Our technical college enters a rescue-robot contest each year and teaches mechanics on the same machines.
We need a remotely driven tracked rescue robot with four flippers, a folding inspection arm and a camera mast.

1. Two robots a year. Students build them in our machine shop. There is no money for moulds or dies, and our deburring tumbler takes pieces up to 300 mm.
2. Material and bought parts for one robot: 6,000 euros at most, our labour not counted.
3. With the arm folded it passes a gap 550 mm wide and 800 mm high. With the flippers flat it is 1.35 m long at most.
4. 60 kg at most, ready to run.
5. It climbs stairs of 35 degrees with 180 mm risers, and stands still on them without power.
6. It drives at 0.6 m/s on level floor.
7. Either pair of flippers can lift its own end of the robot.
8. The arm looks into openings up to 1.2 m above the floor, and can also reach 0.5 m ahead of the robot's front. Besides camera, microphone and thermometer, it carries 0.5 kg of further instruments.
9. The driver sees ahead and behind while the arm is folded.
10. It runs on 24 V and drives hard for 20 minutes on a charge. It charges from our 29.2 V, 3 A chargers, whose plug is 5.5 x 2.1 mm.
11. Batteries are changed, and worn tracks tightened, with the tracks left on.
12. A jammed flipper or a knock against the arm must not break a drive.
13. A bystander can stop it by hand from behind. It stops by itself within 1 s of losing the radio link.
14. It works indoors, in dust and wood splinters, without water.

**Design reasoning**

## What the stairs and 60 kg ask for

The stair's noses lie 180 / sin 35° = 314 mm apart. A track must always touch at least two, or the robot rocks.

I size at the limit of 60 kg, or 589 N:

- **Tracks:** 589 × sin 35° = 338 N along the stair. Where a corner wheel carries it, at the cleats' 100 mm radius, this is 17 N m a side.
- **Flippers:** one pair lifting its end needs 589 × 197 / (394 + 305) = 166 N at the tips, or 51 N m.
- **Arm:** I take 1.7 kg for the lower limb, 1.8 kg for the upper one and 0.5 kg of instruments. At the longest reach ahead, they ask about 17 N m at the shoulder and 12 N m at the elbow.

## Tread nearly everywhere, and a narrow spine

| Choice | Taken | Rejected, and why |
|---|---|---|
| Chassis | spine 80 mm wide between wide tracks | full-width box: its belly hangs up on debris |
| Tread | roller chain with cleats | moulded rubber track: needs a mould |
| Flipper drive | one shaft and motor per pair | four separate drives: two more motors to buy and clutches to make |
| Arm joints | lead screws, set back from the joints | worm gearmotors at the joints: the elbow's would be carried at the limb's end |

The main axles stand 394 mm apart, so the main tracks alone are sure of only one nose. Flippers 305 mm long stretch the line of end axles to 1,003 mm, which always covers three.

Main cleats are 105 mm long and flipper cleats 76 mm. Only 86 mm of belly lies open between the main cleats.

## 266 cleats without a mould

The cost aim decides the tread. No. 40 chain with bent tabs is a stock item. Each outer link carries a sawn aluminium channel with PVC hose in it. One master cleat per track is screwed on, so that the chain opens without drilling.

The channel's deep lips give it 82 mm³ in bending. With 48 kg on one cleat's end, 35 mm from the tab, it sees 471 × 35 / 82 = 201 MPa. At 60 kg it would see 251 MPa and bend, and 6063-T6 is sure of only about 170. This stays open: the main cleats need a channel of at least 589 × 35 / 170 = 121 mm³.

## One shaft through each pair of corners

A hollow hub carries the main sprocket and the flipper's root sprocket, so both tracks turn together. It runs on two 6005 bearings round the 25 mm flipper shaft.

With 60 kg on a flipper cleat's outer end, the shaft sees 589 × 170 / 1,250 = 80 MPa of bending at the clutch's key seat. In 7075 that leaves room for drops.

| Axis | Needed | Given |
|---|---|---|
| Track, a side | 17 N m | 0.4 N m × 20 × 3 = 24, about 20 after losses; brake 30 |
| Flipper pair | 51 N m | 27 N m × 3 = 81, about 78 after losses |
| Shoulder | 17 N m | 1,500 N, less a quarter for friction, × 31 mm = 35 |
| Elbow | 12 N m | 1,500 N, less a fifth, × 16 mm = 19 |

Lifting the whole 60 kg on both pairs from flat takes 90 N m a pair. That lies above the continuous 78, but below the 110 N m current limit.

Each track motor is 152 mm long and passes through both spine plates. The left one drives the front hub and the right one the rear hub, so they lie side by side.

Each flipper pair's drive sprocket slips between two friction discs: 6,400 N × 2 faces × 36 mm × 0.3 = 138, or about 140 N m. One flipper may take all of it. Two 6 mm dowels at 16.5 mm radius then carry 4.2 kN each. The gearmotor feels a third of the slip, 140 / 3 = 47 N m. That is well above its continuous 27, so it is ordered with a permitted peak of 60 N m.

## An arm that folds over the deck

Shoulder and elbow each have a self-locking screw. An acetal carriage slides on the edges of two flat bars and pushes the next limb by two links. Flat bars serve as both frame and guide, which saves bought linear rails.

The elbow links are kneed. With the elbow fully open, a straight link's edge would lie 8 mm from the pivot's axis, just where the 8 mm radius end washers are.

The knee costs strength. At 2,300 N a link yields; two links at 16 mm give 73 N m. Less the 12 N m that limb and instruments ask, over 0.92 m, about 65 N on the head bends them. The robot therefore drives with the arm folded.

The post turns on two 6805 bearings, and its gear slips at 13 N m. Its 6.9 N m gearmotor then sees 13 × 18 / 40 = 5.9 N m; with the spring pressed flatter, to slip at 21 N m, it would see 9.5. So light a press loses about 2 N m with 0.1 mm of wear, which a shim ring makes good. A telescope adds 120 mm of reach.

Further instruments are screwed to the head's left wall. At 2.5 mm it is too thin to hold a thread, so four bosses behind it take M4 inserts.

## Pieces for two robots a year

| Family | Material | Process, and what it asks of the shape |
|---|---|---|
| Spine, flipper and link plates, base bars | 6061 | laser-cut; seats, slots and running edges are then milled |
| Main and drive sprockets; flipper sprockets | 7075; C45 | laser-cut flat, bored; bosses are separate pieces |
| Track hubs, bearing housings, shaft spacers | 6061 | turned |
| Flipper shafts, bosses, clutch hubs | 7075 | turned; key seats milled or broached |
| Post, pivot pins | C45 | turned |
| Cleat channels; hoses | 6063; PVC | sawn or cut to length, drilled in a jig |
| Carriages | acetal | milled |
| Deck, pan, lids | 5052, 2 mm | laser-cut; folded where needed |
| Battery boxes, head | PA12 | powder printed: closed tubs without a mould |

Small plates whose edges a hand meets are tumbled. Such plates longer than 300 mm have their edges broken by a mill or brush.

## Power and cables

Two 12.8 V, 12 Ah packs in series lie low, inside the main tracks, each with a 40 A fuse in its closed nylon box. Their leads cross to the spine in a tube.

A contactor feeds the motor drivers in the deck box. A conduit loops from there to the shoulder. The arm cable is coiled round the tube to follow the telescope.

## Building and servicing it

1. Join the spine plates round the cross bars, yaw unit and rear shaft.
2. Add the front shaft, track motors, clutches and hubs, and close the drive chains.
3. Fit rails and main tracks, then the battery boxes, then the flippers.
4. Fit pan, deck, mast and stop box.
5. Build the arm from the shoulder outward, and lay its cables.

A pack comes out after four lid screws. The rear axle slides 12.5 mm, which takes up 2 % of the main chain's length. Its bolts are reached from below with the pan off. A flipper's tip axle slides 11 mm past a new chain's centres, once the screws in its cap are loosened. Here 2 % of wear asks 84 × 12.7 × 2 % / 2 = 10.7 mm; with 5 mm, a pair of links would have to come out at 1 %.

## Check against the brief

| Need | Verdict |
|---|---|
| 1 Two a year, no moulds | no moulds needed; not shown for dies until a strong enough lipped channel is found as a stock profile, or the cleat is redrawn round one |
| 2 Cost | not costed; stock chain, flat bars and shared flipper drives serve it, but the parts list must be priced against 6,000 euros before release |
| 3 Size | met: 456 wide, 722 high, about 1,206 mm long with the folded arm's head |
| 4 Mass | not shown: the estimate, 48 to 55 kg, comes within a tenth of 60; the pieces' masses must be summed, and the robot is to be weighed |
| 5 Stairs | torque and brake met; to be tested: grip, and the flipper chains' runs, which no rail supports against a stair's nose; if they sag too far, the flipper plates must carry rails |
| 6 Speed | met: 100 rpm × 36 × 12.7 mm = 0.76 m/s |
| 7 Lifting an end | met: 78 against 51 N m |
| 8 Arm | reach met: 1.4 m up, 0.7 m ahead; camera, microphone and thermometer are in the head; 0.5 kg lies within both joints' torque, and is screwed to four bosses in the head's left wall |
| 9 Views | met: two pan-tilt cameras on the mast; the folded arm hides a strip of floor ahead, which the head's camera shows |
| 10 Running time | 12 Ah / 28 A = 26 min with both tracks at rated load; to be tested. Voltage and charging met: 8 cells × 3.2 = 25.6 V, full at 8 × 3.65 = 29.2 V, through a 5.5 x 2.1 mm socket |
| 11 Tracks left on | met: main and flipper tracks are both tightened up to 2 % of wear, and the packs, 94 mm high, slide out sideways between the main track's runs |
| 12 Jams and knocks | met by the sums for flippers and yaw: a slipping flipper puts 47 N m on a gearmotor that is permitted 60, and the yaw 5.9 N m on a 6.9 N m one; to be tested: both clutches' slip, which may be 60 × 3 = 180 and 6.9 × 40 / 18 = 15 N m at most; **missed** for shoulder, elbow, telescope and head tilt, whose screws and servo have no overload release: each needs a friction joint, the first two in their links, the telescope at its wrist and the servo at its horn, set above the working load so that nothing drops, but below what the screw or servo bears, its size to be worked out |
| 13 Stopping | button behind the mast; 0.5 s watchdog; to be tested |
| 14 Dust | to be tested: bearings are ordered with rubber seals; battery boxes are gasketed, but the deck box is not, and needs foam strips under its cover and hatch; chains stay open and will wear |

The model that follows doesn't yet have the arm's friction joints, the stronger main channel or the deck box's seal. The friction joints hold up its release, as they answer a need in your brief; so do the other two.

design.py (build123d, millimetres) builds the pieces and their assembly, and ends with product, the parts list, where each made piece names the folder of its shop programs. Its other words: bodies: what moves as one, the first standing still; joins: how the copies of a body hold; joints: a tree, each at 0 in the pose drawn; loops: pins that close a linkage; couples: gears, screws, belts and cables; cables: drawn only; order: each copy with the way it comes from, and how far; show: about six seconds of the product at work; yearly: how many are made in a year; spec: the ratings, loads, sizes and flows of such a product; drives: what moves each axis; tools: tool points with their payload; tolerances: datums, sizes and fits that matter, by piece. Part 1 of 6:

FILE: design.py
"""Tracked rescue robot: two main tracks, four flippers, a folding inspection arm and a camera mast. The front is -x, the left side -y."""

import math
from contextlib import contextmanager
from functools import cache

from build123d import *


# ---------------------------------------------------------------- sizes

FRONT_LIFT, REAR_LIFT = 1, 56  # flippers above level
LOWER_DROP, UPPER_RISE, HEAD_NOD = 4, 8.3, 19

# Tracks: roller chain ANSI 40 with K-1 tabs on every outer link
PITCH, ROLLER_D, TEETH = 12.7, 7.92, 36
TAB_HEIGHT, TAB_T, TAB_HOLE = 7.94, 1.5, 12.7
MAIN_PITCHES, FLIPPER_PITCHES = 31, 24
AXLE_X, AXLE_Z = MAIN_PITCHES * PITCH / 2, 100
FLIPPER_L = FLIPPER_PITCHES * PITCH
MAIN_Y, FLIPPER_Y = 95.5, 190
CHANNEL_W, CHANNEL_H, CHANNEL_T, CHANNEL_SIDE, CHANNEL_LIP = 24, 9, 1, 1.5, (2.4, 2.5)  # the lip: width, height
HOSE_H, HOSE_WALL, HOSE_CROWN, HOSE_HEEL, HOSE_W = 18, 2, 5.6, 2.8, 19
MAIN_CLEAT, FLIPPER_CLEAT, END_RIVET = 105, 76, 9
RIVET_D, RIVET_HOLE, RIVET_WAY = 3.5, 3.6, 7
BLIND_D, BLIND_HOLE = 4, 4.2
END_GRIP = CHANNEL_T + HOSE_WALL
TAB_GRIP = CHANNEL_T + TAB_T
MAIN_MASTER, FLIPPER_MASTER = {"left": 12, "right": 2}, 6  # which cleat lies on the joining link
SPROCKET_T, PILOT_D, SPROCKET_BOLT_R, FLANGE_D, FLANGE_T = 6, 54, 37, 86, 8
WINDOW_R, WINDOW_W, WINDOW_ARC = 51, 12, 56
TOOTH_PHASE = 2.5  # where the rollers lie on all track sprockets
PILOT_PLAY, SHAFT_PLAY = 0.05, 0.02

# Ball bearings, all with rubber seals (2RS): bore, outside, width
BEARINGS = {"6005": (25, 47, 12), "6805": (25, 37, 7), "6902": (15, 28, 7), "6001": (12, 28, 8), "688": (8, 16, 5), "626": (6, 19, 6)}
# Their seats in light alloy, N7: diameter, width
SEATS = {kind: (round(outside - (0.02 if outside > 20 else 0.01), 2), width) for kind, (_, outside, width) in BEARINGS.items()}
JOURNAL_GRIP = 0.005  # k5
COLLAR_L, COLLAR_PLAY = 6, 0.5  # on the spacers between two bearings

# Corners, as distances from the middle plane
SPINE_IN, SPINE_T = 34, 6
SPINE_OUT = SPINE_IN + SPINE_T
HOUSING_Y, HOUSING_L, HOUSING_PILOT, HOUSING_D, HOUSING_FLANGE, HOUSING_BOLT_R = 35, 19, 52, 76, 6.6, 32.5
HUB_Y, HUB_L = 90, 103
SHAFT_D, SHAFT_END_D, SHOULDER_Y = 25, 20, 183
END_KEY, CLUTCH_KEY, YAW_KEY = (6, 6, 18), (8, 7, 28), (8, 7, 16)  # DIN 6885 A: width, height, length
SHAFT_RING_D, PIN_RING_D, POST_RING_D = 31, 16, 28.5
SHAFT_CORE_D, PIN_CORE_D = 42, 24  # the bores between two bearings

# Take-up: the rear axle slides back, by 2 % of the main chains' length, and the motors that drive it follow in their slots.
# The tracks stay on. The battery boxes slide out and bare the motors' screws; with the belly pan off, a ratchet ring spanner reaches the axle's
TAKE_UP, REAR_HOUSING_D, REAR_HOUSING_FLANGE, CLAMP_PITCH = 12.5, 94, 8, (40, 68)
AXLE_PLATE_T, AXLE_PLATE_FRONT, AXLE_PLATE_REAR, AXLE_PLATE_DROP, AXLE_PLATE_TOP = 10, -28, 34, 41, 52
DRAW_X, DRAW_DROP, DRAW_THREAD = 250, 15, 24

# Slip clutches of the flippers
CLUTCH_Y, CLUTCH_L, CLUTCH_BOSS_D, CLUTCH_FLATS, CLUTCH_THREAD_L, DISC_T, PRESSURE_T, WEAR, FLATS_PLAY = 55, 34, 50, 36, 12.5, 2, 5, 1, 0.2
RING_NUT, RING_NUT_PITCH, RING_NUT_SLOT, RING_NUT_CONE = (40, 58, 9), 1.5, (6, 2.5), (4, 2.3)  # KM 8: thread, outside, width; slot: width, depth
TAB_WASHER, WASHER_TEETH, WASHER_TAB = (62, 1.25), (13, 5.5), (6, 17.5)  # MB 8: outside, thickness; count, width; width, radius of its tip
TAB_SLOT, TAB_SLOT_R = (7, 16.5, 13), 2.1  # width, radius of its floor, length
CLUTCH_SPRING = (80, 41, 2.25, 3.2)  # DIN 2093 C 80, 5.2 high when free: outside, inside, thickness, fitted height

# Flippers
PLATE_Y, PLATE_T, PLATE_W, PLATE_END_R = 203, 6, 72, 48
# The tip axle slides from 3 short of a new chain's centres, so that the chain closes easily, to 11 past them: 2 % of wear asks 10.7
TENSION = (-3, 11)
DOWEL, DOWEL_R, DOWEL_DEPTH, DOWEL_ANGLE = (6, 16), 16.5, 10.5, 60  # ISO 2338 m6, between the cap's screws
CAP_D, CAP_RIM, CAP_H, CAP_FLOOR, CAP_BOLT_R = 52, 4, 9, 3, 18
BOSS_D, TIP_Y, TIP_HUB_L, PIN_D = 45, 174, 26, 12
END_WASHER_T = 2

# Chain stages 06B, 12 to 36 teeth
DRIVE_PITCH, DRIVE_ROLLER_D, PINION_TEETH, DRIVE_T = 9.525, 6.35, 12, 5
TRACK_LINKS, TRACK_CHAIN_Y, TRACK_TENSION = 58, 81, 6
SWING_LINKS, SWING_CHAIN_Y, SWING_TENSION = 44, 66, 3
TRACK_MOTOR_Z, TRACK_FACE_Y, TRACK_MOTOR_PILOT, TRACK_BOLT_R = 124, 65, 32, 20
TRACK_GEARHEAD, TRACK_CAN, TRACK_BRAKE = (52, 50), (56, 76), (42, 26)  # diameter, length
MOUNT_D, MOUNT_FLANGE, MOUNT_FLOOR, MOUNT_L, MOUNT_EAR, MOUNT_SLOT_X, MOUNT_SLOT_Z = 59, 6, 4, 72, 6, 20, (36, -44)
SWING_NECK_D, SWING_BOLT_R, MOTOR_SHAFT_D = 26, 35, 14
PINION_HUB, PINION_HUB_D, MOTOR_KEY = 9, 25, (5, 5, 14)  # DIN 6885 B

# Spine
SPINE_X, SPINE_BOTTOM, SPINE_TOP, SPINE_CHIN, SHEET_T, BEND_R = 262, 38, 168, 37, 2, 3
BAR_W, BAR_T, BAR_END_HOLE, BAR_HOLE_Y = 30, 12, 9, 25
TOP_BARS, BELLY_BAR, NOSE_BAR_Z = (101, 210), 207, 135
BATTERY_WAY, WAY_TUBE, FLOOR_GROMMET_D, YAW_MOTOR_WAY = (-73, 63), (19, 16, 13), 45, (-50, 36)
SENSOR_BOLT_X, SENSOR_BOLT_Z, MAGNET_RING_Y, MAGNET_RING = 44, 6, 22, (38, 8)

# Battery boxes inside the main tracks
BOX_L, BOX_H, BOX_Y, BOX_DEPTH, BOX_WALL = 194, 104, 89, 57.5, 2.5
LID_BOLTS = [(x, z) for x in (-87, 87) for z in (-41, 41)]
LID_BOSS, LID_STOP_D, GASKET_T, GASKET_SQUEEZE = (12, 14), 9, 2, 0.5
BOX_SPACERS, BOX_WELL, SPACER_FLATS, BOX_OUTLET_D = [(3, 42), (87, 30)], (10.5, 5), 10, 18  # clear of the drive chains and motors
BATTERY, BATTERY_X, BATTERY_SOCKET = (144, 94, 51), 8, (20, 45)  # twelve cells 26650 in a sleeve, two nested layers of three by two, the protection board at one end
PAD, LINER, END_RIB, FUSE_AT, FUSE_LIFT = (130, 60, 3), (130, 40, 3.5), (2.5, 8), (-80, 4), 4
RAIL_L, RAIL_W, RAIL_T, RAIL_RIB, RAIL_GAP, RAIL_HOLE_D, RAIL_HOLE_Z = 194, 21, 13.5, (7, 16.2), 0.5, 6, 7.5
RAIL_RAMP = (25, 11)  # run and rise of the lead-in at each end, for a chain that an obstacle has lifted
RAIL_SPACERS, RAIL_BRACKETS = (10, 76), (-50, 35)  # x of what carries the upper rail, and the lower
RAIL_BRACKET_T, RAIL_BRACKET_TOP, RAIL_BRACKET_TOE, RAIL_BRACKET_BOLTS, RAIL_BRACKET_MOUNT = 10, -30, -65, (-54, -36), -40  # from the axles' height

# Deck
DISTANCE_TUBE = (10, 2)  # diameter, wall
DECK_Z, DECK_H, DECK_Y, DECK_FRONT, DECK_HEEL, DECK_REAR = 220, 89, 80, -185, 232, 287
FRONT_LEG, DECK_POSTS = (-172, 27), [(x, y) for x in (-160, 160) for y in (-66, 66)]
ROCKERS, ROCKER_Z, ROCKER_CUTOUT = (196, 231), 284, (19, 12.8)
CHARGE_X, CHARGE_THREAD = 231, 8  # on the right wall
STOP_AT, STOP_BOX, STOP_BOX_H, STOP_BOX_WALL, STOP_BOX_BOLT, STOP_HOLE = (395, 22), 50, 80, 3, 41, 22  # on the mast's foot, behind the router
STOP_OUTLET_X, STOP_OUTLET_D, STOP_WAY_D, STOP_CLIPS = 215, 12, 16, (265, 350)  # its leads run under the foot
HATCH_AT, HATCH, HATCH_WINDOW, HATCH_BOLT = (111, 259), (112, 72), (82, 60), 49  # on the right wall
STUD_L, STUD_DEPTH = 70, 8
SINK_Y, SINK_W, SINK_H, SINK_FIN, SINK_BOLTS = -54, 47, 82, 14, (20, 64)
ARM_OUTLET, MAST_OUTLET, OUTLET_D, GROMMET_LIP = (33, 277), (242, -34), 20, 1.5
# Units on the deck floor: x, y, length, width, height
TRACK_DRIVER, FLIPPER_DRIVER = (-108, -46, 80, 52, 24), (-108, 46, 80, 52, 24)
ARM_DRIVERS = [(-28, 53, 60, 42, 18), (38, 53, 60, 42, 18)]
CONTACTOR, BUS_BAR, CONVERTER = (116, -55, 56, 30, 42), (155, 0, 76, 30, 18), (197, 52, 56, 40, 20)
BRANCH_FUSES, CONTROL_FUSE, SERIAL_SERVER = (114, 64, 72, 22, 24), (114, 42, 50, 18, 18), (55, 5, 56, 30, 18)
FUSE = (0, 0, 56, 22, 24)  # on the floor of each battery box
JUNCTION = (58, 0, 46, 24, 24)  # on the right base bar
UNIT_FOOT, UNIT_HOLE = 3, 4
BOARD_AT, BOARD_L, BOARD_W, BOARD_T, BOARD_HOLE, BOARD_LIFT = (8, -48), 120, 52, 1.6, 4, 10
BOARD_PLUGS = {"J1": (-44, -20), "J2": (-42, 20), "J3": (-27, 20), "J4": (-12, 20), "J5": (3, 20), "J6": (18, 20), "J7": (31, 20), "J8": (0, -20), "J9": (-28, -20), "J10": (42, -20), "J11": (30, -20),
               "J12": (44, 20), "J13": (53, 10), "J14": (53, 1)}

# Mast
MAST_X, MAST_W, MAST_L, MAST_CORNER_HOLE = 307, 30, 363, 11.5
FOOT_T, FOOT_FRONT, FOOT_REAR, PLATFORM_D, PLATFORM_T = 8, 85, 370, 72, 8
BALL_Z, BALL_D, AERIAL_ROOT, AERIAL_L = 86, 66, (70, 0, 10), 122
REAR_CAMERA_Z, BRACKET_T, BRACKET_W, BRACKET_H, BRACKET_BOLT = 468, 18, 76, 40, 11
ROUTER_X, ROUTER, ROUTER_AERIAL, ROUTER_AERIAL_L = 350, (28, 128, 110), (2, -59), 188
CAMERA_BOLTS, ROUTER_BOLTS, ROUTER_PORTS, ROUTER_JACK = [(0, -28), (0, 28)], [(0, -40), (0, 40)], (-18, 0, 18, 36), -36
NET_PLUG, PORT, CAMERA_PORT, CAMERA_JACK = (8, 11.7, 16), (8.2, 11.9, 6), (-20, 10), (12, 10)  # RJ45
ROUTER_BARREL, CAMERA_BARREL = 5.5, 3.5  # DC plugs 5.5 x 2.1 for 12 V and 3.5 x 1.35 for 5 V, so that neither fits the other's jack

# Yaw below the spine's top
POST_X, POST_D, POST_SPIGOT, YAW_BOTTOM, NECK_Z, POST_TOP, POST_BOLT_Z = -210, 28, 20, 120, 304, 348, 317
MODULE, YAW_TEETH, YAW_PINION_TEETH, GEAR_T, BACKLASH = 1.5, 40, 18, 12, 0.1
YAW_CENTRES = MODULE * (YAW_TEETH + YAW_PINION_TEETH) / 2
YAW_PLATE_REAR, YAW_PLATE_BOLTS, YAW_FLOOR, YAW_BLOCK_BOLTS = 126, (-42, -26, 100, 118), 4, (-30, 56)
YAW_MOTOR_BOLTS = [(x, y) for x in (-9, 31) for y in (-14, 14)]  # worm gearmotor 5840
YAW_HUB_Z, YAW_HUB_L, YAW_HUB_D, YAW_FLANGE_D, YAW_FLANGE_T, YAW_FLATS, YAW_DISC_T, YAW_PRESSURE_T = 132.6, 20, 36, 54, 3, 32, 1.2, 3
YAW_SPRING = (50, 25.4, 1.25, 2.4)  # DIN 2093 C 50, 2.85 high when free
YAW_STOP_R, YAW_STOP_ARC, YAW_SENSOR, YAW_SENSOR_BOLT, YAW_MAGNET_LIFT = 32, 150, (8.5, 36, 9), 14, 1
GEAR_Z, YAW_KEY_Z = YAW_HUB_Z + YAW_FLANGE_T + YAW_DISC_T, YAW_HUB_Z + YAW_HUB_L / 2 - YAW_BOTTOM
YAW_PINION_L, YAW_PINION_HUB_D, YAW_SET_Z, YAW_RELIEF_D, POST_WASHER_T, FITTED_BOLT_HOLE = 18.3, 20, 15.1, 9, 5, 6.1

# Shoulder and lower link, from the shoulder axis
SHOULDER_Z, BLOCK_FRONT, BLOCK_REAR, BLOCK_DROP, BLOCK_R, NECK_D, NECK_FLATS = 414, -42, 30, 86, 22, 30, 28
GAP, TONGUE, RUNNER_H, RUNNER_T = 32, 30, 40, 5
FORK_PLAY, SHIM_SEAT, BUSH_GRIP = 0.05, 15, 0.04
BASE_DROP, BASE_BOLTS = 61, [(x, z) for x in (-30, 23) for z in (-8.5, 8.5)]
LOWER_L, LOWER_MID, ELBOW_HUB_D, ELBOW_BOLT_R = 395, 11, 46, 18.5
LOWER_HEAD = [(33, -9, 3), (28, -34, 4), (-36, -36, 33), (-37, 16, 5), (-25, 31, 5)]
SHOULDER_RANGE, ELBOW_RANGE = 120, 130
LINK_Y, LINK_W, LINK_T, LINK_PIN_D, LINK_PLAY = 29, 16, 5, 8, 0.2
SHOULDER_CRANK, SHOULDER_LINK_L = (91, 17), 262
CRANK_SPIGOT, CRANK_FLANGE_D, CRANK_BOLT_R, CRANK_FLOOR, CRANK_COLLAR_D = 8, 28, 9, 3.5, 16
ELBOW_START, ELBOW_KNEE = 145, (123, 23)
CLIPS, CLIP_W = (190, 280), 5  # for the arm cable
# On the right end of each pivot a magnet turns under a Hall sensor, which an arm holds from the limb before
MAGNET_HEAD, SENSOR_GAP, PIVOT_SENSOR, PIVOT_SENSOR_BOLT = 6, 1.5, (12, 22, 6), 7.5
SENSOR_REACH, SENSOR_ARM_T, SENSOR_POST, SENSOR_ARM_BOLT, SENSOR_ARM_FLOOR = 46, 4, 10, 6, 11.5
SHOULDER_SENSOR_TURN, ELBOW_SENSOR_TURN = 270, 191

# Screw drives of shoulder and elbow, from the motor's face
SPINDLE_MOTOR_D, SPINDLE_MOTOR_L, SPINDLE_D, SPINDLE_LEAD, SPINDLE_BOLT_R, SPINDLE_PILOT = 30, 96, 10, 2, 11, 14
SCREW_BLOCK_T, SCREW_BLOCK_H, SCREW_BLOCK_BOLT, TRAVEL, OVERRUN, MAGNET_D, MAGNET_T = 10, 38, 14, 190, 3, 10, 3
CARRIAGE_L, SHOE_L, CARRIAGE_PIN, CARRIAGE_TOP, CARRIAGE_MAGNET, BARREL_D, SLIDE_PLAY, RUNNING_PLAY = 36, 60, (8, 26), 34, (7, 13.5), 20, 0.3, 0.1
KEEPER_T, KEEPER_PITCH = 4, (25, 22)
ELBOW_STOP, STOP_SCREWS = 4, [(0, -14), (0, 14)]  # the heads of two M4 screws in the end block
SHOULDER_STOP = 185  # the carriage's way from the folded arm to its stop, the motor block
SWITCH_W, SWITCH_LEAD, SWITCH_REACH = 7, 2, 19  # along a reed the magnet gives 2 mT from 19 mm away, and 11 mT at the most
END_BLOCK_X = SCREW_BLOCK_T + CARRIAGE_L + TRAVEL

# Upper link: u forward from the elbow axis, w up
TUBE, TUBE_WALL, INNER_TUBE, TUBE_W, TUBE_REAR, TUBE_FRONT, INNER_FRONT, STROKE = 30, 2, 20, 68, 130, 661, 675, 120
STRAP_Y, STRAP_T, CHEEK_T, CHEEK_R, CHEEK_REAR = 20, 4, 4, 22, -46
ELBOW_CRANK, TAIL_BOLT, CHEEK_BOLTS = (81, 84), (-21, 67), [(18, 36), (42, 36)]
TUBE_BOLTS, TUBE_BOLT_W = (142, 159, 176), 76
STRAP_OUTLINE = [(CHEEK_REAR, 58, 2), (0, 58, 6), (10, 28, 6), (50, 28, 6), (64, 72, 6), (108, 72), (120, 67), (186, 67, 3), (186, 83, 3), (135, 83), (100, 91, 10), (CHEEK_REAR, 88, 2)]
CHEEK_OUTLINE = [(0, 0), (16, -15), (76, 40, 4), (76, 85, 32), (CHEEK_REAR, 88, 2), (CHEEK_REAR, 33, 3), (-21, 7)]
TAIL_L, TAIL_H, TAIL_W, TAIL_PLATE_T, TAIL_PLATE_H, BUFFER_W, TAIL_SCREW_W = 36, 30, 58, 6, 54, 80, 66
MOTOR_PLATE_T, GEARBOX_D, GEARBOX_L, GEARBOX_OFFSET, GEARBOX_BOLT_R, CAN_D = 10, 38, 22, 7, 16, 25
WIRE_SENSOR_W, WIRE_SENSOR_BOLT, COUPLING_U, COUPLING_L = 40, 6, 110, 19
PLUG_L, PLUG_PLAY, SLIDER_L, SPIGOT_L, GUIDE_L, GUIDE_FLANGE, PRINT_PLAY, SMALL_BARREL_D = 56, 0.3, 20, 30, 70, 3, 0.3, 12
INNER_REAR, SCREW_WAY, RETAINER_R, RING_RELIEF, SHIM_D = TUBE_REAR + PLUG_L + SLIDER_L, 9, 12, (15, 1), 9
TAPE, CABLE_BAND, TAPE_T, ARM_CABLE_D, GUIDE_SCREW_U = (575, 659), (520, 574), 0.5, 7, 602
SADDLES, SADDLE_W, COIL_TIE_U = (143, 272, 394), 19, 570

# Head, from its tilt axis
WRIST = (701, 60)
HEAD_REAR, HEAD_FRONT, HEAD_W, HEAD_H, HEAD_WALL, FACE_T, FACE_BOLT = -15, 96, 72, 62, 2.5, 3, 8
HOOD, HOOD_W, HEAD_LIP, LENS_D, HORN_BOLT = [(52, 31), (-2, 61), (-9, 31)], 40, (3, 0.6), 25, 7.5
SERVO, SERVO_SHAFT, SERVO_BOLTS, HORN_Y, WRIST_WAY = (33, 30, 17), 8.5, (9, 18), 21, (62, 54)
CAMERA_POSTS, CAMERA_POST_L, THERMOMETER_Z, THERMOMETER_D, SPEAKER_D = 17, 8, -22, 8, 18
HEAD_COIL_R = 14  # of the camera's lead
INSTRUMENT_X, INSTRUMENT_PITCH, INSTRUMENT_BOSS = 50, (30, 30), (11, 11)  # on the head's left wall; boss: diameter, depth

EDGE_BREAK = 0.3  # on sheets and plates that are too long to tumble

# Metric threads
THREAD_PITCH = {3: 0.5, 4: 0.7, 5: 0.8, 6: 1, 8: 1.25}
CLEARANCE = {3: 3.4, 4: 4.5, 5: 5.5, 6: 6.6, 8: 9}
CLINCH_HOLE = {3: 4.2, 4: 5.4}
PILOT_HOLE = 2.3  # for a tapping screw 2.9 in nylon
INSERT_L = {3: 4, 4: 8}  # heat-set inserts, 1 larger than their thread

UP, DOWN = (Align.CENTER, Align.CENTER, Align.MIN), (Align.CENTER, Align.CENTER, Align.MAX)
CUT = Mode.SUBTRACT


# ---------------------------------------------------------------- sketches and features that many pieces share


def polar(r, angle):
    return Vector(r * math.cos(math.radians(angle)), r * math.sin(math.radians(angle)))


def circle_of(r, count, start=0):
    return [tuple(polar(r, start + 360 * k / count))[:2] for k in range(count)]


def grid_of(dx, dy):
    return [(x, y) for x in (-dx / 2, dx / 2) for y in (-dy / 2, dy / 2)]


def facing(point, normal, x_dir=None):
    """A place whose +Z is the normal."""
    return Plane(point, x_dir=x_dir, z_dir=normal).location


def outline(corners, plane=Plane.XY):
    """A polygon; a third number rounds that corner."""
    with BuildSketch(plane) as sketch:
        Polygon(*[c[:2] for c in corners], align=None)
        for x, y, radius in (c for c in corners if len(c) > 2):
            fillet(sketch.vertices().sort_by_distance((x, y, 0))[0], radius)
    return sketch.sketch


def half_section(corners):
    """The (r, z) outline of a turned piece; a third number chamfers that corner."""
    points = []
    for before, corner, after in zip(corners[-1:] + corners[:-1], corners, corners[1:] + corners[:1]):
        here = Vector(*corner[:2])
        points += [here + (Vector(*next_to[:2]) - here).normalized() * corner[2] for next_to in (before, after)] if len(corner) > 2 else [here]
    return outline([(p.X, p.Y) for p in points], Plane.XZ)


def folded(inside, plane):
    """The section of a bent sheet, from the corners of its inner face, listed anticlockwise."""
    with BuildSketch(plane) as sketch:
        with BuildLine():
            FilletPolyline(*inside, radius=BEND_R)
            offset(amount=SHEET_T, side=Side.RIGHT)
        make_face()
    return sketch.sketch


def bore(d, depth):
    Cylinder(d / 2, depth, align=DOWN, mode=CUT)


def tapped(size, depth):
    """A blind thread, drilled two and a half pitches deeper."""
    bore(size, depth)
    bore(size - THREAD_PITCH[size], depth + 2.5 * THREAD_PITCH[size])


def reamed(d, depth):
    """A blind fit; its drill goes on past the reamer, and leaves its point."""
    drill = d - 0.3
    bore(d, depth)
    bore(drill, depth + 0.5)
    with Locations((0, 0, -depth - 0.5)):
        Cone(0, drill / 2, 0.3 * drill, align=DOWN, mode=CUT)


def countersunk(size, depth):
    sink = 1.12 * size - CLEARANCE[size] / 2
    bore(CLEARANCE[size], depth)
    Cone(CLEARANCE[size] / 2, 1.12 * size, sink, align=DOWN, mode=CUT)


def seat(d, depth, lead_in=0.5):
    """A bearing seat or pilot bore with its lead-in."""
    bore(d, depth)
    Cone(d / 2, d / 2 + lead_in, lead_in, align=DOWN, mode=CUT)


def key_seat(key, shaft_d, z, side=1):
    """The outline of a key seat on the +X or -X side of a shaft, at its floor."""
    with BuildSketch(Plane((0, 0, 0), x_dir=(0, side, 0), z_dir=(side, 0, 0)).offset(shaft_d / 2 - key_depth(key))) as sketch:
        with Locations((0, z)):
            SlotOverall(key[2], key[0], rotation=90)
    return sketch.sketch


def key_depth(key):
    return key[1] / 2 + 0.5


def keyway_top(key, shaft_d):
    return shaft_d / 2 + key[1] - key_depth(key) + 0.3


def keyway(key, shaft_d, count=1):
    with PolarLocations(0, count):
        Box(keyway_top(key, shaft_d), key[0], 200, align=(Align.MIN, Align.CENTER, Align.CENTER), mode=CUT)


def pitch_radius(pitch, teeth):
    return pitch / 2 / math.sin(math.pi / teeth)


def chain_wheel(pitch, roller_d, teeth):
    """Sprocket teeth, with a roller seat on +X."""
    r, seat_r, step = pitch_radius(pitch, teeth), roller_d / 2 + 0.1, 360 / teeth
    flank = 62 - step / 4
    with BuildSketch() as sketch:
        with BuildLine():
            for k in range(teeth):
                a = k * step
                rim = [polar(r, a) + polar(seat_r, a + 180 + turn) for turn in (flank, 0, -flank)]
                ThreePointArc(*rim)
                tip = [polar(r + 0.42 * roller_d, a + share * step) for share in (0.45, 0.55)]
                Polyline(rim[2], *tip, polar(r, a + step) + polar(seat_r, a + step + 180 + flank))
        make_face()
    return sketch.sketch


def spur_wheel(teeth):
    """Involute teeth, 20 degrees, with a tooth on +X."""
    r = MODULE * teeth / 2
    base, root, tip = r * math.cos(math.radians(20)), r - 1.25 * MODULE, r + MODULE
    involute = lambda x: math.degrees(math.tan(a := math.acos(min(base / x, 1))) - a)
    half = lambda x: 90 / teeth - math.degrees(BACKLASH / 2 / r) + involute(r) - involute(x)
    radii = [max(base, root) + (tip - max(base, root)) * k / 4 for k in range(5)]
    with BuildSketch() as sketch:
        with BuildLine():
            for k in range(teeth):
                a = 360 * k / teeth
                for side in (-1, 1):
                    Spline(*[polar(x, a + side * half(x)) for x in radii])
                    if base > root:
                        Line(polar(root, a + side * half(root)), polar(base, a + side * half(base)))
                ThreePointArc(*[polar(tip, a + side * half(tip)) for side in (-1, 0, 1)])
                ThreePointArc(polar(root, a + half(root)), polar(root, a + 180 / teeth), polar(root, a + 360 / teeth - half(root)))
        make_face()
    return sketch.sketch


# ---------------------------------------------------------------- chains and linkages, worked out


def chain_runs(pitch, small, span):
    """A chain round a 36-tooth wheel and a second one: the slant of its runs, and the pitches in a run, on the second wheel and on the first."""
    slant = math.degrees(math.asin((pitch_radius(pitch, TEETH) - pitch_radius(pitch, small)) / span))
    return slant, span * math.cos(math.radians(slant)) / pitch, small * (180 - 2 * slant) / 360, TEETH * (180 + 2 * slant) / 360


def chain_span(links):
    """The centre distance of a drive chain of so many links."""
    span = links * DRIVE_PITCH / 3
    for _ in range(20):
        _, run, second, first = chain_runs(DRIVE_PITCH, PINION_TEETH, span)
        span += (links - 2 * run - second - first) * DRIVE_PITCH / 2
    return span


def chain_links(pitch, small, span, seat_angle):
    """The middle of each link, +Y outward. The first wheel is at the origin and has a roller at seat_angle, the second is on +X."""
    slant, run, second, first = chain_runs(pitch, small, span)
    big_r, small_r, far = pitch_radius(pitch, TEETH), pitch_radius(pitch, small), Vector(span, 0)
    pins = []
    for k in range(round(2 * run + second + first)):
        s = k + (90 - slant - seat_angle) * TEETH / 360 % 1
        if s < run:
            pins.append(polar(big_r, 90 - slant) + polar(s * pitch, -slant))
        elif s < run + second:
            pins.append(far + polar(small_r, 90 - slant - (s - run) * 360 / small))
        elif s < 2 * run + second:
            pins.append(far + polar(small_r, slant - 90) + polar((s - run - second) * pitch, 180 + slant))
        else:
            pins.append(polar(big_r, slant - 90 - (s - 2 * run - second) * 360 / TEETH))
    return [facing((a + b) / 2, (0, 0, 1), b - a) for a, b in zip(pins, pins[1:] + pins[:1])]


def angle_of(vector):
    return math.degrees(math.atan2(vector.Y, vector.X))


def pinion_angle(links, span):
    """Where a roller lies on the small wheel."""
    outermost = max(links, key=lambda link: link.position.X)
    return angle_of(outermost.position - Vector(span, 0)) + 180 / PINION_TEETH


MAIN_LINKS = chain_links(PITCH, TEETH, 2 * AXLE_X, TOOTH_PHASE)
FLIPPER_LINKS = chain_links(PITCH, TEETH, FLIPPER_L, TOOTH_PHASE - REAR_LIFT)
TRACK_SPAN, SWING_SPAN = chain_span(TRACK_LINKS), chain_span(SWING_LINKS)
TRACK_SLANT = math.degrees(math.asin((TRACK_MOTOR_Z - AXLE_Z) / TRACK_SPAN))
TRACK_MOTOR_X, SWING_MOTOR_X = polar(TRACK_SPAN, TRACK_SLANT).X - AXLE_X, AXLE_X - SWING_SPAN
TRACK_DRIVE_LINKS = chain_links(DRIVE_PITCH, PINION_TEETH, TRACK_SPAN, 2 * TOOTH_PHASE - TRACK_SLANT)
SWING_DRIVE_LINKS = chain_links(DRIVE_PITCH, PINION_TEETH, SWING_SPAN, 0)


def shoulder_pin(angle):
    """The carriage pin's x behind the shoulder, with the lower link raised by an angle."""
    crank = Vector(*SHOULDER_CRANK).rotate(Axis.Z, angle - LOWER_DROP)
    return crank.X + math.sqrt(SHOULDER_LINK_L**2 - (crank.Y + BASE_DROP + CARRIAGE_PIN[1]) ** 2)


def elbow_crank(angle):
    """The link's upper eye, in the lower link's frame, with the elbow opened by an angle."""
    return Vector(LOWER_L, LOWER_MID) + Vector(-ELBOW_CRANK[0], ELBOW_CRANK[1]).rotate(Axis.Z, LOWER_DROP - UPPER_RISE - angle)


ELBOW_PIN = Vector(ELBOW_START, LOWER_MID + CARRIAGE_PIN[1])
ELBOW_LINK_L = (elbow_crank(0) - ELBOW_PIN).length
ELBOW_STROKE = elbow_crank(ELBOW_RANGE).X - math.sqrt(ELBOW_LINK_L**2 - (elbow_crank(ELBOW_RANGE).Y - ELBOW_PIN.Y) ** 2) - ELBOW_START
SHOULDER_STROKE = shoulder_pin(0) - shoulder_pin(SHOULDER_RANGE)
ELBOW_FACE = ELBOW_START - OVERRUN - CARRIAGE_PIN[0] - SCREW_BLOCK_T
SHOULDER_FACE = shoulder_pin(0) - SHOULDER_STOP - CARRIAGE_PIN[0] - SCREW_BLOCK_T
SCREW_BLOCK_BOLTS = [(x + SCREW_BLOCK_T / 2, z) for x in (0, END_BLOCK_X) for z in (-SCREW_BLOCK_BOLT, SCREW_BLOCK_BOLT)]
CRANK_BOLTS, SENSOR_ARM_BOLTS = circle_of(CRANK_BOLT_R, 3), [(SENSOR_REACH, way * SENSOR_ARM_BOLT) for way in (-1, 1)]
PIVOT_SENSOR_BOLTS = [(0, way * PIVOT_SENSOR_BOLT) for way in (-1, 1)]
# Where each carriage stands from its motor block, at the two ends of its joint's range
SHOULDER_RUN, ELBOW_RUN = (SHOULDER_STOP - SHOULDER_STROKE, SHOULDER_STOP), (OVERRUN, OVERRUN + ELBOW_STROKE)


def switch_places(run):
    """A reed trips just before each end of the range, and backs up the joint's angle sensor."""
    return [SCREW_BLOCK_T + CARRIAGE_MAGNET[0] + end + way * (SWITCH_REACH - SWITCH_LEAD) for end, way in zip(run, (-1, 1))]


def cleat_rivets(length):
    return (END_RIVET - length / 2, -TAB_HOLE, TAB_HOLE, length / 2 - END_RIVET)


def unit_holes(unit):
    x, y, length = unit[:3]
    return [(x + way * (length / 2 - UNIT_HOLE), y) for way in (-1, 1)]


BOARD_HOLES = grid_of(BOARD_L - 2 * BOARD_HOLE, BOARD_W - 2 * BOARD_HOLE)
FRONT_LEGS = [(FRONT_LEG[0], way * FRONT_LEG[1]) for way in (-1, 1)]
REAR_LEGS = [(x, way * BAR_HOLE_Y) for x in TOP_BARS for way in (-1, 1)]
DECK_UNITS = [TRACK_DRIVER, FLIPPER_DRIVER, *ARM_DRIVERS, CONTACTOR, BRANCH_FUSES, CONTROL_FUSE, BUS_BAR, CONVERTER, SERIAL_SERVER]
UNIT_NUTS = [hole for unit in DECK_UNITS for hole in unit_holes(unit)]
MAST_BOLTS = [(way * MAST_CORNER_HOLE, way * MAST_CORNER_HOLE) for way in (-1, 1)]
# Screws from the spine plates into what lies between them: x, z
CROSS_BAR_BOLTS = (
    [(x + dx, SPINE_TOP - BAR_T / 2) for x in TOP_BARS for dx in (-BAR_END_HOLE, BAR_END_HOLE)]
    + [(way * BELLY_BAR + dx, SPINE_BOTTOM + BAR_T / 2) for way in (-1, 1) for dx in (-BAR_END_HOLE, BAR_END_HOLE)]
    + [(way * (SPINE_X - BAR_T / 2), NOSE_BAR_Z + dz) for way in (-1, 1) for dz in (-BAR_END_HOLE, BAR_END_HOLE)]
    + [(DRAW_X, AXLE_Z - DRAW_DROP + dz) for dz in (-BAR_END_HOLE, BAR_END_HOLE)]
)
YAW_BOLTS = [(POST_X + x, SPINE_TOP - BAR_T / 2) for x in YAW_PLATE_BOLTS] + [(POST_X + x, YAW_BOTTOM + BAR_T / 2) for x in YAW_BLOCK_BOLTS]
# The drives' holes in the left spine plate; the right plate has them turned end for end
HOUSING_BOLTS, CLAMP_BOLTS, SWING_LUGS = circle_of(HOUSING_BOLT_R, 4, 45), grid_of(*CLAMP_PITCH), circle_of(SWING_BOLT_R, 3, 90)
# A motor moves one way to tighten its chain, and the other way to follow the take-up
TRACK_SLOT, TRACK_SHIFT = TRACK_TENSION + TAKE_UP, (TRACK_TENSION - TAKE_UP) / 2
SWING_SLOT, SWING_SHIFT = SWING_TENSION + TAKE_UP, (TAKE_UP - SWING_TENSION) / 2
MOUNT_SLOTS = [(way * MOUNT_SLOT_X, z) for way in (-1, 1) for z in MOUNT_SLOT_Z]
MOUNT_BOLTS = [(x + TRACK_SHIFT, z) for x, z in MOUNT_SLOTS]
MOUNT_HOLES = [(TRACK_MOTOR_X + x, TRACK_MOTOR_Z + z) for x, z in MOUNT_BOLTS]
SWING_HOLES = [(SWING_MOTOR_X + x, AXLE_Z + z) for x, z in SWING_LUGS]
# What carries a battery box and its rails, from the box's middle
RAIL_BOLT_Z = BOX_H / 2 + RAIL_GAP + RAIL_HOLE_Z
UPPER_RAIL_BOLTS, LOWER_RAIL_BOLTS = [(x, RAIL_BOLT_Z) for x in RAIL_SPACERS], [(x, -RAIL_BOLT_Z) for x in RAIL_BRACKETS]
BOX_MOUNTS, BRACKET_HOLES = BOX_SPACERS + [(x, RAIL_BRACKET_MOUNT) for x in RAIL_BRACKETS], [(x, z) for x in RAIL_BRACKETS for z in RAIL_BRACKET_BOLTS]
SENSOR_HOLES = [(-AXLE_X - SENSOR_BOLT_X, AXLE_Z + z) for z in (-SENSOR_BOLT_Z, SENSOR_BOLT_Z)]
REAR_SENSOR_HOLES = [(x, SENSOR_BOLT_X) for x in (-SENSOR_BOLT_Z, SENSOR_BOLT_Z)]
REAR_WALL = Plane((DECK_HEEL, 0, 0), x_dir=(0, 1, 0), z_dir=(DECK_H, 0, DECK_HEEL - DECK_REAR))
SPEAKER_PLANE = Plane(((HOOD[1][0] + HOOD[2][0]) / 2, 0, (HOOD[1][1] + HOOD[2][1]) / 2), z_dir=(HOOD[2][1] - HOOD[1][1], 0, HOOD[1][0] - HOOD[2][0]))


# ---------------------------------------------------------------- made pieces: tracks and flippers


def channel_section():
    """Its deep lips carry the overhanging ends: 82 mm3 in bending, 200 MPa with the robot's whole weight on the end of one main cleat."""
    half, (lip_w, lip_h) = CHANNEL_W / 2, CHANNEL_LIP
    inner, lip = half - CHANNEL_SIDE, half - lip_w
    side = [(half, 0), (half, CHANNEL_H), (lip, CHANNEL_H), (lip, CHANNEL_H - lip_h), (inner, CHANNEL_H - lip_h), (inner, CHANNEL_T)]
    return outline(side + [(-x, y) for x, y in reversed(side)])


def hose_section():
    """Blue hose as it lies in its channel: a flat foot and a round crown."""
    heel, crown = Vector(HOSE_W / 2 - HOSE_HEEL, HOSE_HEEL), Vector(0, HOSE_H - HOSE_CROWN)
    normal = angle_of(crown - heel) - math.degrees(math.acos((HOSE_HEEL - HOSE_CROWN) / (crown - heel).length))
    foot = heel.X + HOSE_HEEL / math.tan(math.radians(90 - normal) / 2)
    apex = crown.Y + HOSE_CROWN / math.sin(math.radians(normal))
    with BuildSketch() as sketch:
        add(outline([(-foot, 0, HOSE_HEEL), (foot, 0, HOSE_HEEL), (0, apex, HOSE_CROWN)]))
        offset(amount=-HOSE_WALL, mode=CUT)
    return sketch.sketch


def cleat_part(section, length, floor, middle_d=RIVET_HOLE):
    """The middle rivets clamp the channel to the chain, metal on metal; the hose clears their heads and is held by the outer two."""
    with BuildPart() as cleat:
        extrude(section, length / 2, both=True)
        for z, d in zip(cleat_rivets(length), (BLIND_HOLE, middle_d, middle_d, BLIND_HOLE)):
            with Locations(facing((0, 0, z), (0, -1, 0))):
                bore(d, floor + 0.5)
    return cleat.part


@cache
def make_main_channel():
    return cleat_part(channel_section(), MAIN_CLEAT, CHANNEL_T)


@cache
def make_flipper_channel():
    return cleat_part(channel_section(), FLIPPER_CLEAT, CHANNEL_T)


@cache
def make_main_master_channel():
    """Screwed to the joining link, so that the track opens; it takes two clinch nuts"""
    return cleat_part(channel_section(), MAIN_CLEAT, CHANNEL_T, CLINCH_HOLE[3])


@cache
def make_flipper_master_channel():
    return cleat_part(channel_section(), FLIPPER_CLEAT, CHANNEL_T, CLINCH_HOLE[3])


@cache
def make_main_hose():
    return cleat_part(hose_section(), MAIN_CLEAT, HOSE_WALL, RIVET_WAY)


@cache
def make_flipper_hose():
    return cleat_part(hose_section(), FLIPPER_CLEAT, HOSE_WALL, RIVET_WAY)


@cache
def make_flipper_sprocket():
    with BuildPart() as sprocket:
        with BuildSketch():
            add(chain_wheel(PITCH, ROLLER_D, TEETH))
            for middle in (60, 180, 300):
                SlotArc(Edge.make_circle(WINDOW_R, start_angle=middle - WINDOW_ARC / 2, end_angle=middle + WINDOW_ARC / 2), WINDOW_W, mode=CUT)
            Circle(PILOT_D / 2, mode=CUT)
            with Locations(*circle_of(SPROCKET_BOLT_R, 3)):
                Circle(CLEARANCE[5] / 2, mode=CUT)
        extrude(amount=SPROCKET_T)
    return sprocket.part


def make_main_sprocket():
    """The same wheel in light alloy"""
    return make_flipper_sprocket()


@cache
def make_drive_sprocket():
    with BuildPart() as sprocket:
        with BuildSketch():
            add(chain_wheel(DRIVE_PITCH, DRIVE_ROLLER_D, TEETH))
            Circle(PILOT_D / 2, mode=CUT)
            with Locations(*circle_of(SPROCKET_BOLT_R, 3, -TOOTH_PHASE)):
                Circle(CLEARANCE[5] / 2, mode=CUT)
        extrude(amount=DRIVE_T / 2, both=True)
    return sprocket.part


def pinion_blank(rim_d):
    inside, length = MOTOR_SHAFT_D / 2, PINION_HUB + DRIVE_T
    return half_section([(inside, 0, 0.5), (PINION_HUB_D / 2, 0, 0.5), (PINION_HUB_D / 2, PINION_HUB), (rim_d / 2, PINION_HUB), (rim_d / 2, length), (inside, length, 0.5)])


@cache
def make_chain_pinion():
    """Shorter in the hub than a stock one, to clear the battery box"""
    with BuildPart() as pinion:
        revolve(pinion_blank(PINION_HUB_D + 2), Axis.Z)
        with BuildSketch(Plane.XY.offset(PINION_HUB)):
            add(chain_wheel(DRIVE_PITCH, DRIVE_ROLLER_D, PINION_TEETH))
            Circle(PINION_HUB_D / 2, mode=CUT)
        extrude(amount=DRIVE_T)
        keyway(MOTOR_KEY, MOTOR_SHAFT_D)
        with Locations(facing((0, PINION_HUB_D / 2, PINION_HUB / 2), (0, 1, 0))):
            bore(4, PINION_HUB_D / 2)
    return pinion.part


@cache
def make_corner_hub():
    """Carries a main sprocket and a flipper's root sprocket round the flipper shaft"""
    outside, width = SEATS["6005"]
    pilot, flange, seat_r, waist, core = (PILOT_D - PILOT_PLAY) / 2, FLANGE_D / 2, outside / 2, 26, SHAFT_CORE_D / 2
    main, root, outer_seat = MAIN_Y + SPROCKET_T / 2 - HUB_Y, HUB_L - SPROCKET_T, SHOULDER_Y - width - HUB_Y
    with BuildPart() as hub:
        revolve(half_section([
            (seat_r, 0, 0.5), (pilot, 0, 0.5), (pilot, main), (flange, main, 0.5), (flange, main + FLANGE_T), (waist, main + FLANGE_T),
            (waist, root - FLANGE_T), (flange, root - FLANGE_T), (flange, root, 0.5), (pilot, root), (pilot, HUB_L, 0.5),
            (seat_r, HUB_L, 0.5), (seat_r, outer_seat), (core, outer_seat), (core, width), (seat_r, width)]), Axis.Z)
        with Locations(*circle_of(SPROCKET_BOLT_R, 3)):
            Hole(5 / 2)
    return hub.part


@cache
def make_sprocket_carrier():
    """Holds the drive sprocket off a driven hub"""
    length, pilot = MAIN_Y - SPROCKET_T / 2 - TRACK_CHAIN_Y + DRIVE_T / 2, (PILOT_D - PILOT_PLAY) / 2
    floor = length - (MAIN_Y - SPROCKET_T / 2 - HUB_Y) - 0.5
    with BuildPart() as carrier:
        revolve(half_section([(22, 0), (pilot, 0, 0.5), (pilot, DRIVE_T), (FLANGE_D / 2, DRIVE_T, 0.5), (FLANGE_D / 2, length, 0.5),
                              (PILOT_D / 2, length, 0.5), (PILOT_D / 2, floor), (22, floor)]), Axis.Z)
        with Locations(*circle_of(SPROCKET_BOLT_R, 3)):
            Hole(CLEARANCE[5] / 2)
    return carrier.part


def housing(flange_d, flange_t, bolts, hole_d):
    outside, width = SEATS["6005"]
    pilot, face = (HOUSING_PILOT - PILOT_PLAY) / 2, SPINE_OUT - HOUSING_Y
    with BuildPart() as body:
        revolve(half_section([(21, 0), (pilot, 0, 0.5), (pilot, face), (flange_d / 2, face, 0.5), (flange_d / 2, face + flange_t, 0.5), (27, face + flange_t),
                              (27, HOUSING_L, 0.5), (outside / 2, HOUSING_L, 0.5), (outside / 2, HOUSING_L - width), (21, HOUSING_L - width)]), Axis.Z)
        with Locations(*bolts):
            Hole(hole_d / 2)
    return body.part


@cache
def make_bearing_housing():
    return housing(HOUSING_D, HOUSING_FLANGE, HOUSING_BOLTS, CLEARANCE[5])


@cache
def make_rear_housing():
    """Its pilot slides in a slot of the spine plate"""
    return housing(REAR_HOUSING_D, REAR_HOUSING_FLANGE, CLAMP_BOLTS, 6)


@cache
def make_axle_plate():
    """Clamps a rear housing from inside the spine. A draw bolt pulls it back; the right one carries the rear angle sensor"""
    corners = [(AXLE_PLATE_FRONT, -AXLE_PLATE_DROP), (AXLE_PLATE_REAR, -AXLE_PLATE_DROP), (AXLE_PLATE_REAR, AXLE_PLATE_TOP), (AXLE_PLATE_FRONT, AXLE_PLATE_TOP)]
    with BuildPart() as plate:
        with BuildSketch():
            add(outline([(*corner, 7) for corner in corners]))
            Circle(SHAFT_D / 2 + 1, mode=CUT)
            with Locations(*CLAMP_BOLTS):
                Circle(CLEARANCE[6] / 2, mode=CUT)
        extrude(amount=AXLE_PLATE_T)
        with Locations(*[facing((x, y, 0), (0, 0, -1)) for x, y in REAR_SENSOR_HOLES]):
            countersunk(4, AXLE_PLATE_T)
        with Locations(facing((AXLE_PLATE_REAR, -DRAW_DROP, AXLE_PLATE_T / 2), (1, 0, 0))):
            tapped(5, DRAW_THREAD)
    return plate.part


END_KEY_Y, CLUTCH_KEY_Y, SHAFT_END_Y = (SHOULDER_Y + PLATE_Y) / 2 + 0.5, CLUTCH_Y + CLUTCH_L / 2, PLATE_Y + PLATE_T - 0.3


@cache
def make_flipper_shaft():
    body, end = (SHAFT_D - SHAFT_PLAY) / 2, (SHAFT_END_D - SHAFT_PLAY) / 2
    half = [(0, SHAFT_END_Y), (end, SHAFT_END_Y, 0.7), (end, SHOULDER_Y), (body, SHOULDER_Y, 0.7)]
    with BuildPart() as shaft:
        revolve(half_section(half + [(c[0], -c[1], *c[2:]) for c in reversed(half)]), Axis.Z)
        for way in (-1, 1):
            # Two keys an end, as one flipper may take the clutch's whole torque
            for side in (-1, 1):
                extrude(key_seat(END_KEY, SHAFT_END_D, way * END_KEY_Y, side), END_KEY[1], mode=CUT)
            with Locations(facing((0, 0, way * SHAFT_END_Y), (0, 0, way))):
                tapped(6, 17)
        extrude(key_seat(CLUTCH_KEY, SHAFT_D, CLUTCH_KEY_Y), CLUTCH_KEY[1], mode=CUT)
    return shaft.part


STACK_Y, DISC_Y, BUSH_L = HOUSING_Y + HOUSING_L, SWING_CHAIN_Y - DRIVE_T / 2 - DISC_T, DRIVE_T + 2 * DISC_T - WEAR
CLUTCH_NOSE = CLUTCH_Y - STACK_Y


def tab_slot():
    """Opposite the keyway, at its inner end."""
    width, floor, length = TAB_SLOT
    with BuildSketch(Plane.XY.offset(CLUTCH_L - length)) as sketch:
        with Locations((-floor, 0)):
            RectangleRounded(10, width, TAB_SLOT_R, align=(Align.MAX, Align.CENTER))
    return sketch.sketch

@cache
def make_clutch_hub():
    """The flipper's drive sprocket slips between two discs on this hub; a nose at each end bears on a bearing's inner ring"""
    # The ring nut presses the spring by 2 mm, to 6400 N: 140 N m. After 1 mm of wear 100 N m are left.
    # A tab washer, keyed in a slot across the thread, locks the nut. A hook spanner resets it from the side, with the battery box out.
    flange, boss, thread = DISC_Y - CLUTCH_Y, (CLUTCH_BOSS_D + BUSH_GRIP) / 2, RING_NUT[0] / 2
    inside, nose, end = SHAFT_D / 2, SHAFT_RING_D / 2, CLUTCH_L + CLUTCH_NOSE
    with BuildPart() as hub:
        revolve(half_section([(inside, -CLUTCH_NOSE, 0.5), (nose, -CLUTCH_NOSE, 0.3), (nose, 0), (FLANGE_D / 2, 0, 0.5), (FLANGE_D / 2, flange, 0.5), (boss, flange), (boss, flange + BUSH_L, 0.5),
                              (thread, flange + BUSH_L), (thread, CLUTCH_L, 1), (nose, CLUTCH_L), (nose, end, 0.3), (inside, end, 0.5)]), Axis.Z)
        keyway(CLUTCH_KEY, SHAFT_D)
        mill_flats(CLUTCH_FLATS, flange + BUSH_L)
        extrude(tab_slot(), TAB_SLOT[2], mode=CUT)
    return hub.part


@cache
def make_clutch_bush():
    """Pressed on to the hub; the sprocket turns on it when it slips"""
    inside, outside = CLUTCH_BOSS_D / 2, (PILOT_D - RUNNING_PLAY) / 2
    with BuildPart() as bush:
        revolve(half_section([(inside, 0, 0.3), (outside, 0, 0.3), (outside, BUSH_L, 0.3), (inside, BUSH_L, 0.3)]), Axis.Z)
    return bush.part


def flat_ring(outside, inside, thickness, holes=(), hole_d=0):
    with BuildPart() as ring:
        with BuildSketch():
            Circle(outside / 2)
            Circle(inside / 2, mode=CUT)
            if holes:
                with Locations(*holes):
                    Circle(hole_d / 2, mode=CUT)
        extrude(amount=thickness)
    return ring.part


def flatted(d, across):
    """A round with two flats, on +Y and -Y."""
    with BuildSketch() as sketch:
        Circle(d / 2)
        Rectangle(d, across, mode=Mode.INTERSECT)
    return sketch.sketch


def mill_flats(across, z):
    with Locations(*[(0, way * (across / 2 + 5), z) for way in (-1, 1)]):
        Box(60, 10, 60, align=UP, mode=CUT)


@cache
def make_friction_disc():
    return flat_ring(FLANGE_D, PILOT_D + 0.3, DISC_T)


@cache
def make_pressure_plate():
    """Slides on the hub's flats. The spring's rim presses it over the friction disc"""
    with BuildPart() as plate:
        with BuildSketch():
            Circle(FLANGE_D / 2)
            add(flatted(RING_NUT[0] + FLATS_PLAY, CLUTCH_FLATS + FLATS_PLAY), mode=CUT)
        extrude(amount=PRESSURE_T)
    return plate.part


@cache
def make_end_washer():
    return flat_ring(PIN_RING_D, CLEARANCE[6], END_WASHER_T)


def spacer(outside, shaft_d, length, bore_d=0):
    """A turned ring that bears on inner rings only. One that is shut in a bore has a collar, which keeps it in line until the shaft comes."""
    edge, inside, half = min(0.3, length / 5), shaft_d / 2 + 0.1, min(COLLAR_L, length / 2) / 2
    low, high, rim = length / 2 - half, length / 2 + half, (bore_d - COLLAR_PLAY) / 2
    collar = [(outside / 2, low), (rim, low, edge), (rim, high, edge), (outside / 2, high)] if bore_d else []
    with BuildPart() as ring:
        revolve(half_section([(inside, 0, edge), (outside / 2, 0, edge), *collar, (outside / 2, length, edge), (inside, length, edge)]), Axis.Z)
    return ring.part


@cache
def make_shaft_spacer():
    """Faced to suit, for 0.1 of end play between the housings"""
    return spacer(SHAFT_RING_D, SHAFT_D, HUB_Y - STACK_Y)


@cache
def make_hub_spacer():
    return spacer(SHAFT_RING_D, SHAFT_D, SHOULDER_Y - HUB_Y - 2 * BEARINGS["6005"][2], SHAFT_CORE_D)


@cache
def make_tip_spacer():
    return spacer(PIN_RING_D, PIN_D, TIP_SEATS - 2 * BEARINGS["6001"][2], PIN_CORE_D)


# The boss stands a quarter turn from its plate
BOSS_DOWELS, PLATE_DOWELS = circle_of(DOWEL_R, 2, DOWEL_ANGLE), circle_of(DOWEL_R, 2, DOWEL_ANGLE + 90)


@cache
def make_flipper_boss():
    """Two keys bring the torque from the shaft, and two dowels pass it to the plate: 4.2 kN each when the clutch slips"""
    length = PLATE_Y - SHOULDER_Y
    with BuildPart() as boss:
        revolve(half_section([(SHAFT_END_D / 2, 0, 0.5), (SHAFT_RING_D / 2, 0), (SHAFT_RING_D / 2, 1), (BOSS_D / 2, 1, 0.5), (BOSS_D / 2, length, 0.5),
                              (SHAFT_END_D / 2, length, 0.5)]), Axis.Z)
        keyway(END_KEY, SHAFT_END_D, 2)
        with Locations((0, 0, length)):
            with Locations(*circle_of(CAP_BOLT_R, 6, 30)):
                tapped(5, 9)
            with Locations(*BOSS_DOWELS):
                reamed(DOWEL[0], DOWEL_DEPTH + 1)
    return boss.part


@cache
def make_flipper_plate():
    end, travel = math.sqrt(PLATE_END_R**2 - (PLATE_W / 2) ** 2), TENSION[1] - TENSION[0]
    with BuildPart() as plate:
        with BuildSketch() as blank:
            with Locations((FLIPPER_L / 2, 0)):
                SlotCenterToCenter(FLIPPER_L, 2 * PLATE_END_R)
                Rectangle(2 * FLIPPER_L, PLATE_W, mode=Mode.INTERSECT)
            fillet([v for v in blank.vertices() if abs(abs(v.X - FLIPPER_L / 2) - FLIPPER_L / 2 - end) < 0.1], 8)
            Circle(SHAFT_END_D / 2, mode=CUT)
            with Locations(*circle_of(CAP_BOLT_R, 6)):
                Circle(CLEARANCE[5] / 2, mode=CUT)
            with Locations(*PLATE_DOWELS):
                Circle(DOWEL[0] / 2, mode=CUT)
            # Slots under the cap set the chain's tension; the middle one runs on into the foremost, which shows 6 past the cap while the chain is new
            with Locations((FLIPPER_L + sum(TENSION) / 2, 0)):
                SlotCenterToCenter(travel, CLEARANCE[6], mode=CUT)
                with Locations((CAP_BOLT_R / 2, 0)):
                    SlotCenterToCenter(travel + CAP_BOLT_R, CLEARANCE[5], mode=CUT)
                with Locations(*circle_of(CAP_BOLT_R, 3)[1:]):
                    SlotCenterToCenter(travel, CLEARANCE[5], mode=CUT)
        extrude(amount=PLATE_T)
    return plate.part


def hub_cap(screws):
    crown = 8
    with BuildPart() as cap:
        with BuildSketch(Plane.XZ):
            with BuildLine():
                Polyline((crown, CAP_H), (0, CAP_H), (0, 0), (CAP_D / 2, 0), (CAP_D / 2, CAP_RIM))
                RadiusArc((CAP_D / 2, CAP_RIM), (crown, CAP_H), -55)
            make_face()
        revolve(axis=Axis.Z)
        with Locations((0, 0, CAP_H)):
            countersunk(6, CAP_H)
            with Locations(*circle_of(CAP_BOLT_R, screws)):
                bore(9.5, CAP_H - CAP_FLOOR)
                bore(CLEARANCE[5], CAP_H)
    return cap.part


@cache
def make_hub_cap():
    return hub_cap(3)


@cache
def make_rear_hub_cap():
    return hub_cap(6)


TIP_SEATS = 20  # over both bearings


@cache
def make_tip_hub():
    outside, width = SEATS["6001"]
    pilot, flange, recess = (PILOT_D - PILOT_PLAY) / 2, FLIPPER_Y + SPROCKET_T / 2 - TIP_Y, BOSS_D / 2 + 1
    with BuildPart() as hub:
        revolve(half_section([(outside / 2, 0, 0.5), (pilot, 0, 1), (pilot, flange), (FLANGE_D / 2, flange, 0.5), (FLANGE_D / 2, TIP_HUB_L, 0.5), (recess, TIP_HUB_L),
                              (recess, TIP_SEATS), (outside / 2, TIP_SEATS, 0.5), (outside / 2, TIP_SEATS - width), (PIN_CORE_D / 2, TIP_SEATS - width), (PIN_CORE_D / 2, width), (outside / 2, width)]), Axis.Z)
        with Locations(*circle_of(SPROCKET_BOLT_R, 3)):
            Hole(5 / 2)
    return hub.part


@cache
def make_tip_axle():
    length, journal = PLATE_Y - TIP_Y, (PIN_D - SHAFT_PLAY) / 2
    with BuildPart() as axle:
        revolve(half_section([(3, 0.2), (journal, 0.2, 0.5), (journal, TIP_SEATS), (PIN_RING_D / 2, TIP_SEATS), (PIN_RING_D / 2, TIP_SEATS + 1),
                              (BOSS_D / 2, TIP_SEATS + 1, 0.5), (BOSS_D / 2, length, 0.5), (3, length)]), Axis.Z)
        with Locations(*circle_of(CAP_BOLT_R, 3)):
            Hole(5 / 2)
    return axle.part


# ---------------------------------------------------------------- made pieces: spine, battery boxes, deck and mast

SPINE_SECTION = [(-SPINE_X, SPINE_TOP), (-SPINE_X, SPINE_BOTTOM + SPINE_CHIN), (SPINE_CHIN - SPINE_X, SPINE_BOTTOM),
                 (SPINE_X - SPINE_CHIN, SPINE_BOTTOM), (SPINE_X, SPINE_BOTTOM + SPINE_CHIN), (SPINE_X, SPINE_TOP)]


def spine_plate(way):
    """way is 1 for the left plate and -1 for the right, whose drives are turned end for end"""
    turned, neck = lambda points: [(way * x, z) for x, z in points], SWING_NECK_D + 0.4
    with BuildPart() as plate:
        with BuildSketch():
            add(outline([(*c, BEND_R + 1) for c in SPINE_SECTION]))
            with Locations((-AXLE_X, AXLE_Z)):
                Circle(HOUSING_PILOT / 2, mode=CUT)
                with Locations(*HOUSING_BOLTS):
                    Circle(5 / 2, mode=CUT)
            with Locations((AXLE_X + TAKE_UP / 2, AXLE_Z)):
                SlotCenterToCenter(TAKE_UP, HOUSING_PILOT, mode=CUT)
                with Locations(*CLAMP_BOLTS):
                    SlotCenterToCenter(TAKE_UP, CLEARANCE[6], mode=CUT)
            with Locations(*[(side * (TRACK_MOTOR_X + TRACK_SHIFT), TRACK_MOTOR_Z) for side in (-1, 1)]):
                SlotCenterToCenter(TRACK_SLOT, TRACK_CAN[0] + 2, mode=CUT)
            with Locations(*turned(MOUNT_HOLES + [(x, AXLE_Z + z) for x, z in BOX_SPACERS + UPPER_RAIL_BOLTS])):
                Circle(5 / 2, mode=CUT)
            # The flipper motor's slot is open below: with the pan off and the main chain open, the motor drops out
            with Locations((way * (SWING_MOTOR_X + SWING_SHIFT), AXLE_Z)):
                SlotCenterToCenter(SWING_SLOT, neck, mode=CUT)
                Rectangle(neck, AXLE_Z, align=(Align.CENTER, Align.MAX), mode=CUT)
            with Locations(*turned([(x + SWING_SHIFT, z) for x, z in SWING_HOLES])):
                SlotCenterToCenter(SWING_SLOT, CLEARANCE[6], mode=CUT)
            with Locations(*turned([BATTERY_WAY])):
                Circle(WAY_TUBE[1] / 2, mode=CUT)
        extrude(amount=SPINE_T)
        with Locations(*[facing((x, AXLE_Z + z, 0), (0, 0, -1)) for x, z in turned(BRACKET_HOLES)]):
            countersunk(5, SPINE_T)
        with Locations((0, 0, SPINE_T)):
            with Locations(*CROSS_BAR_BOLTS, *YAW_BOLTS):
                countersunk(5, SPINE_T)
            if way > 0:
                with Locations(*SENSOR_HOLES):
                    countersunk(4, SPINE_T)
        if way < 0:
            mirror(about=Plane.XZ, mode=Mode.REPLACE)
    return plate.part
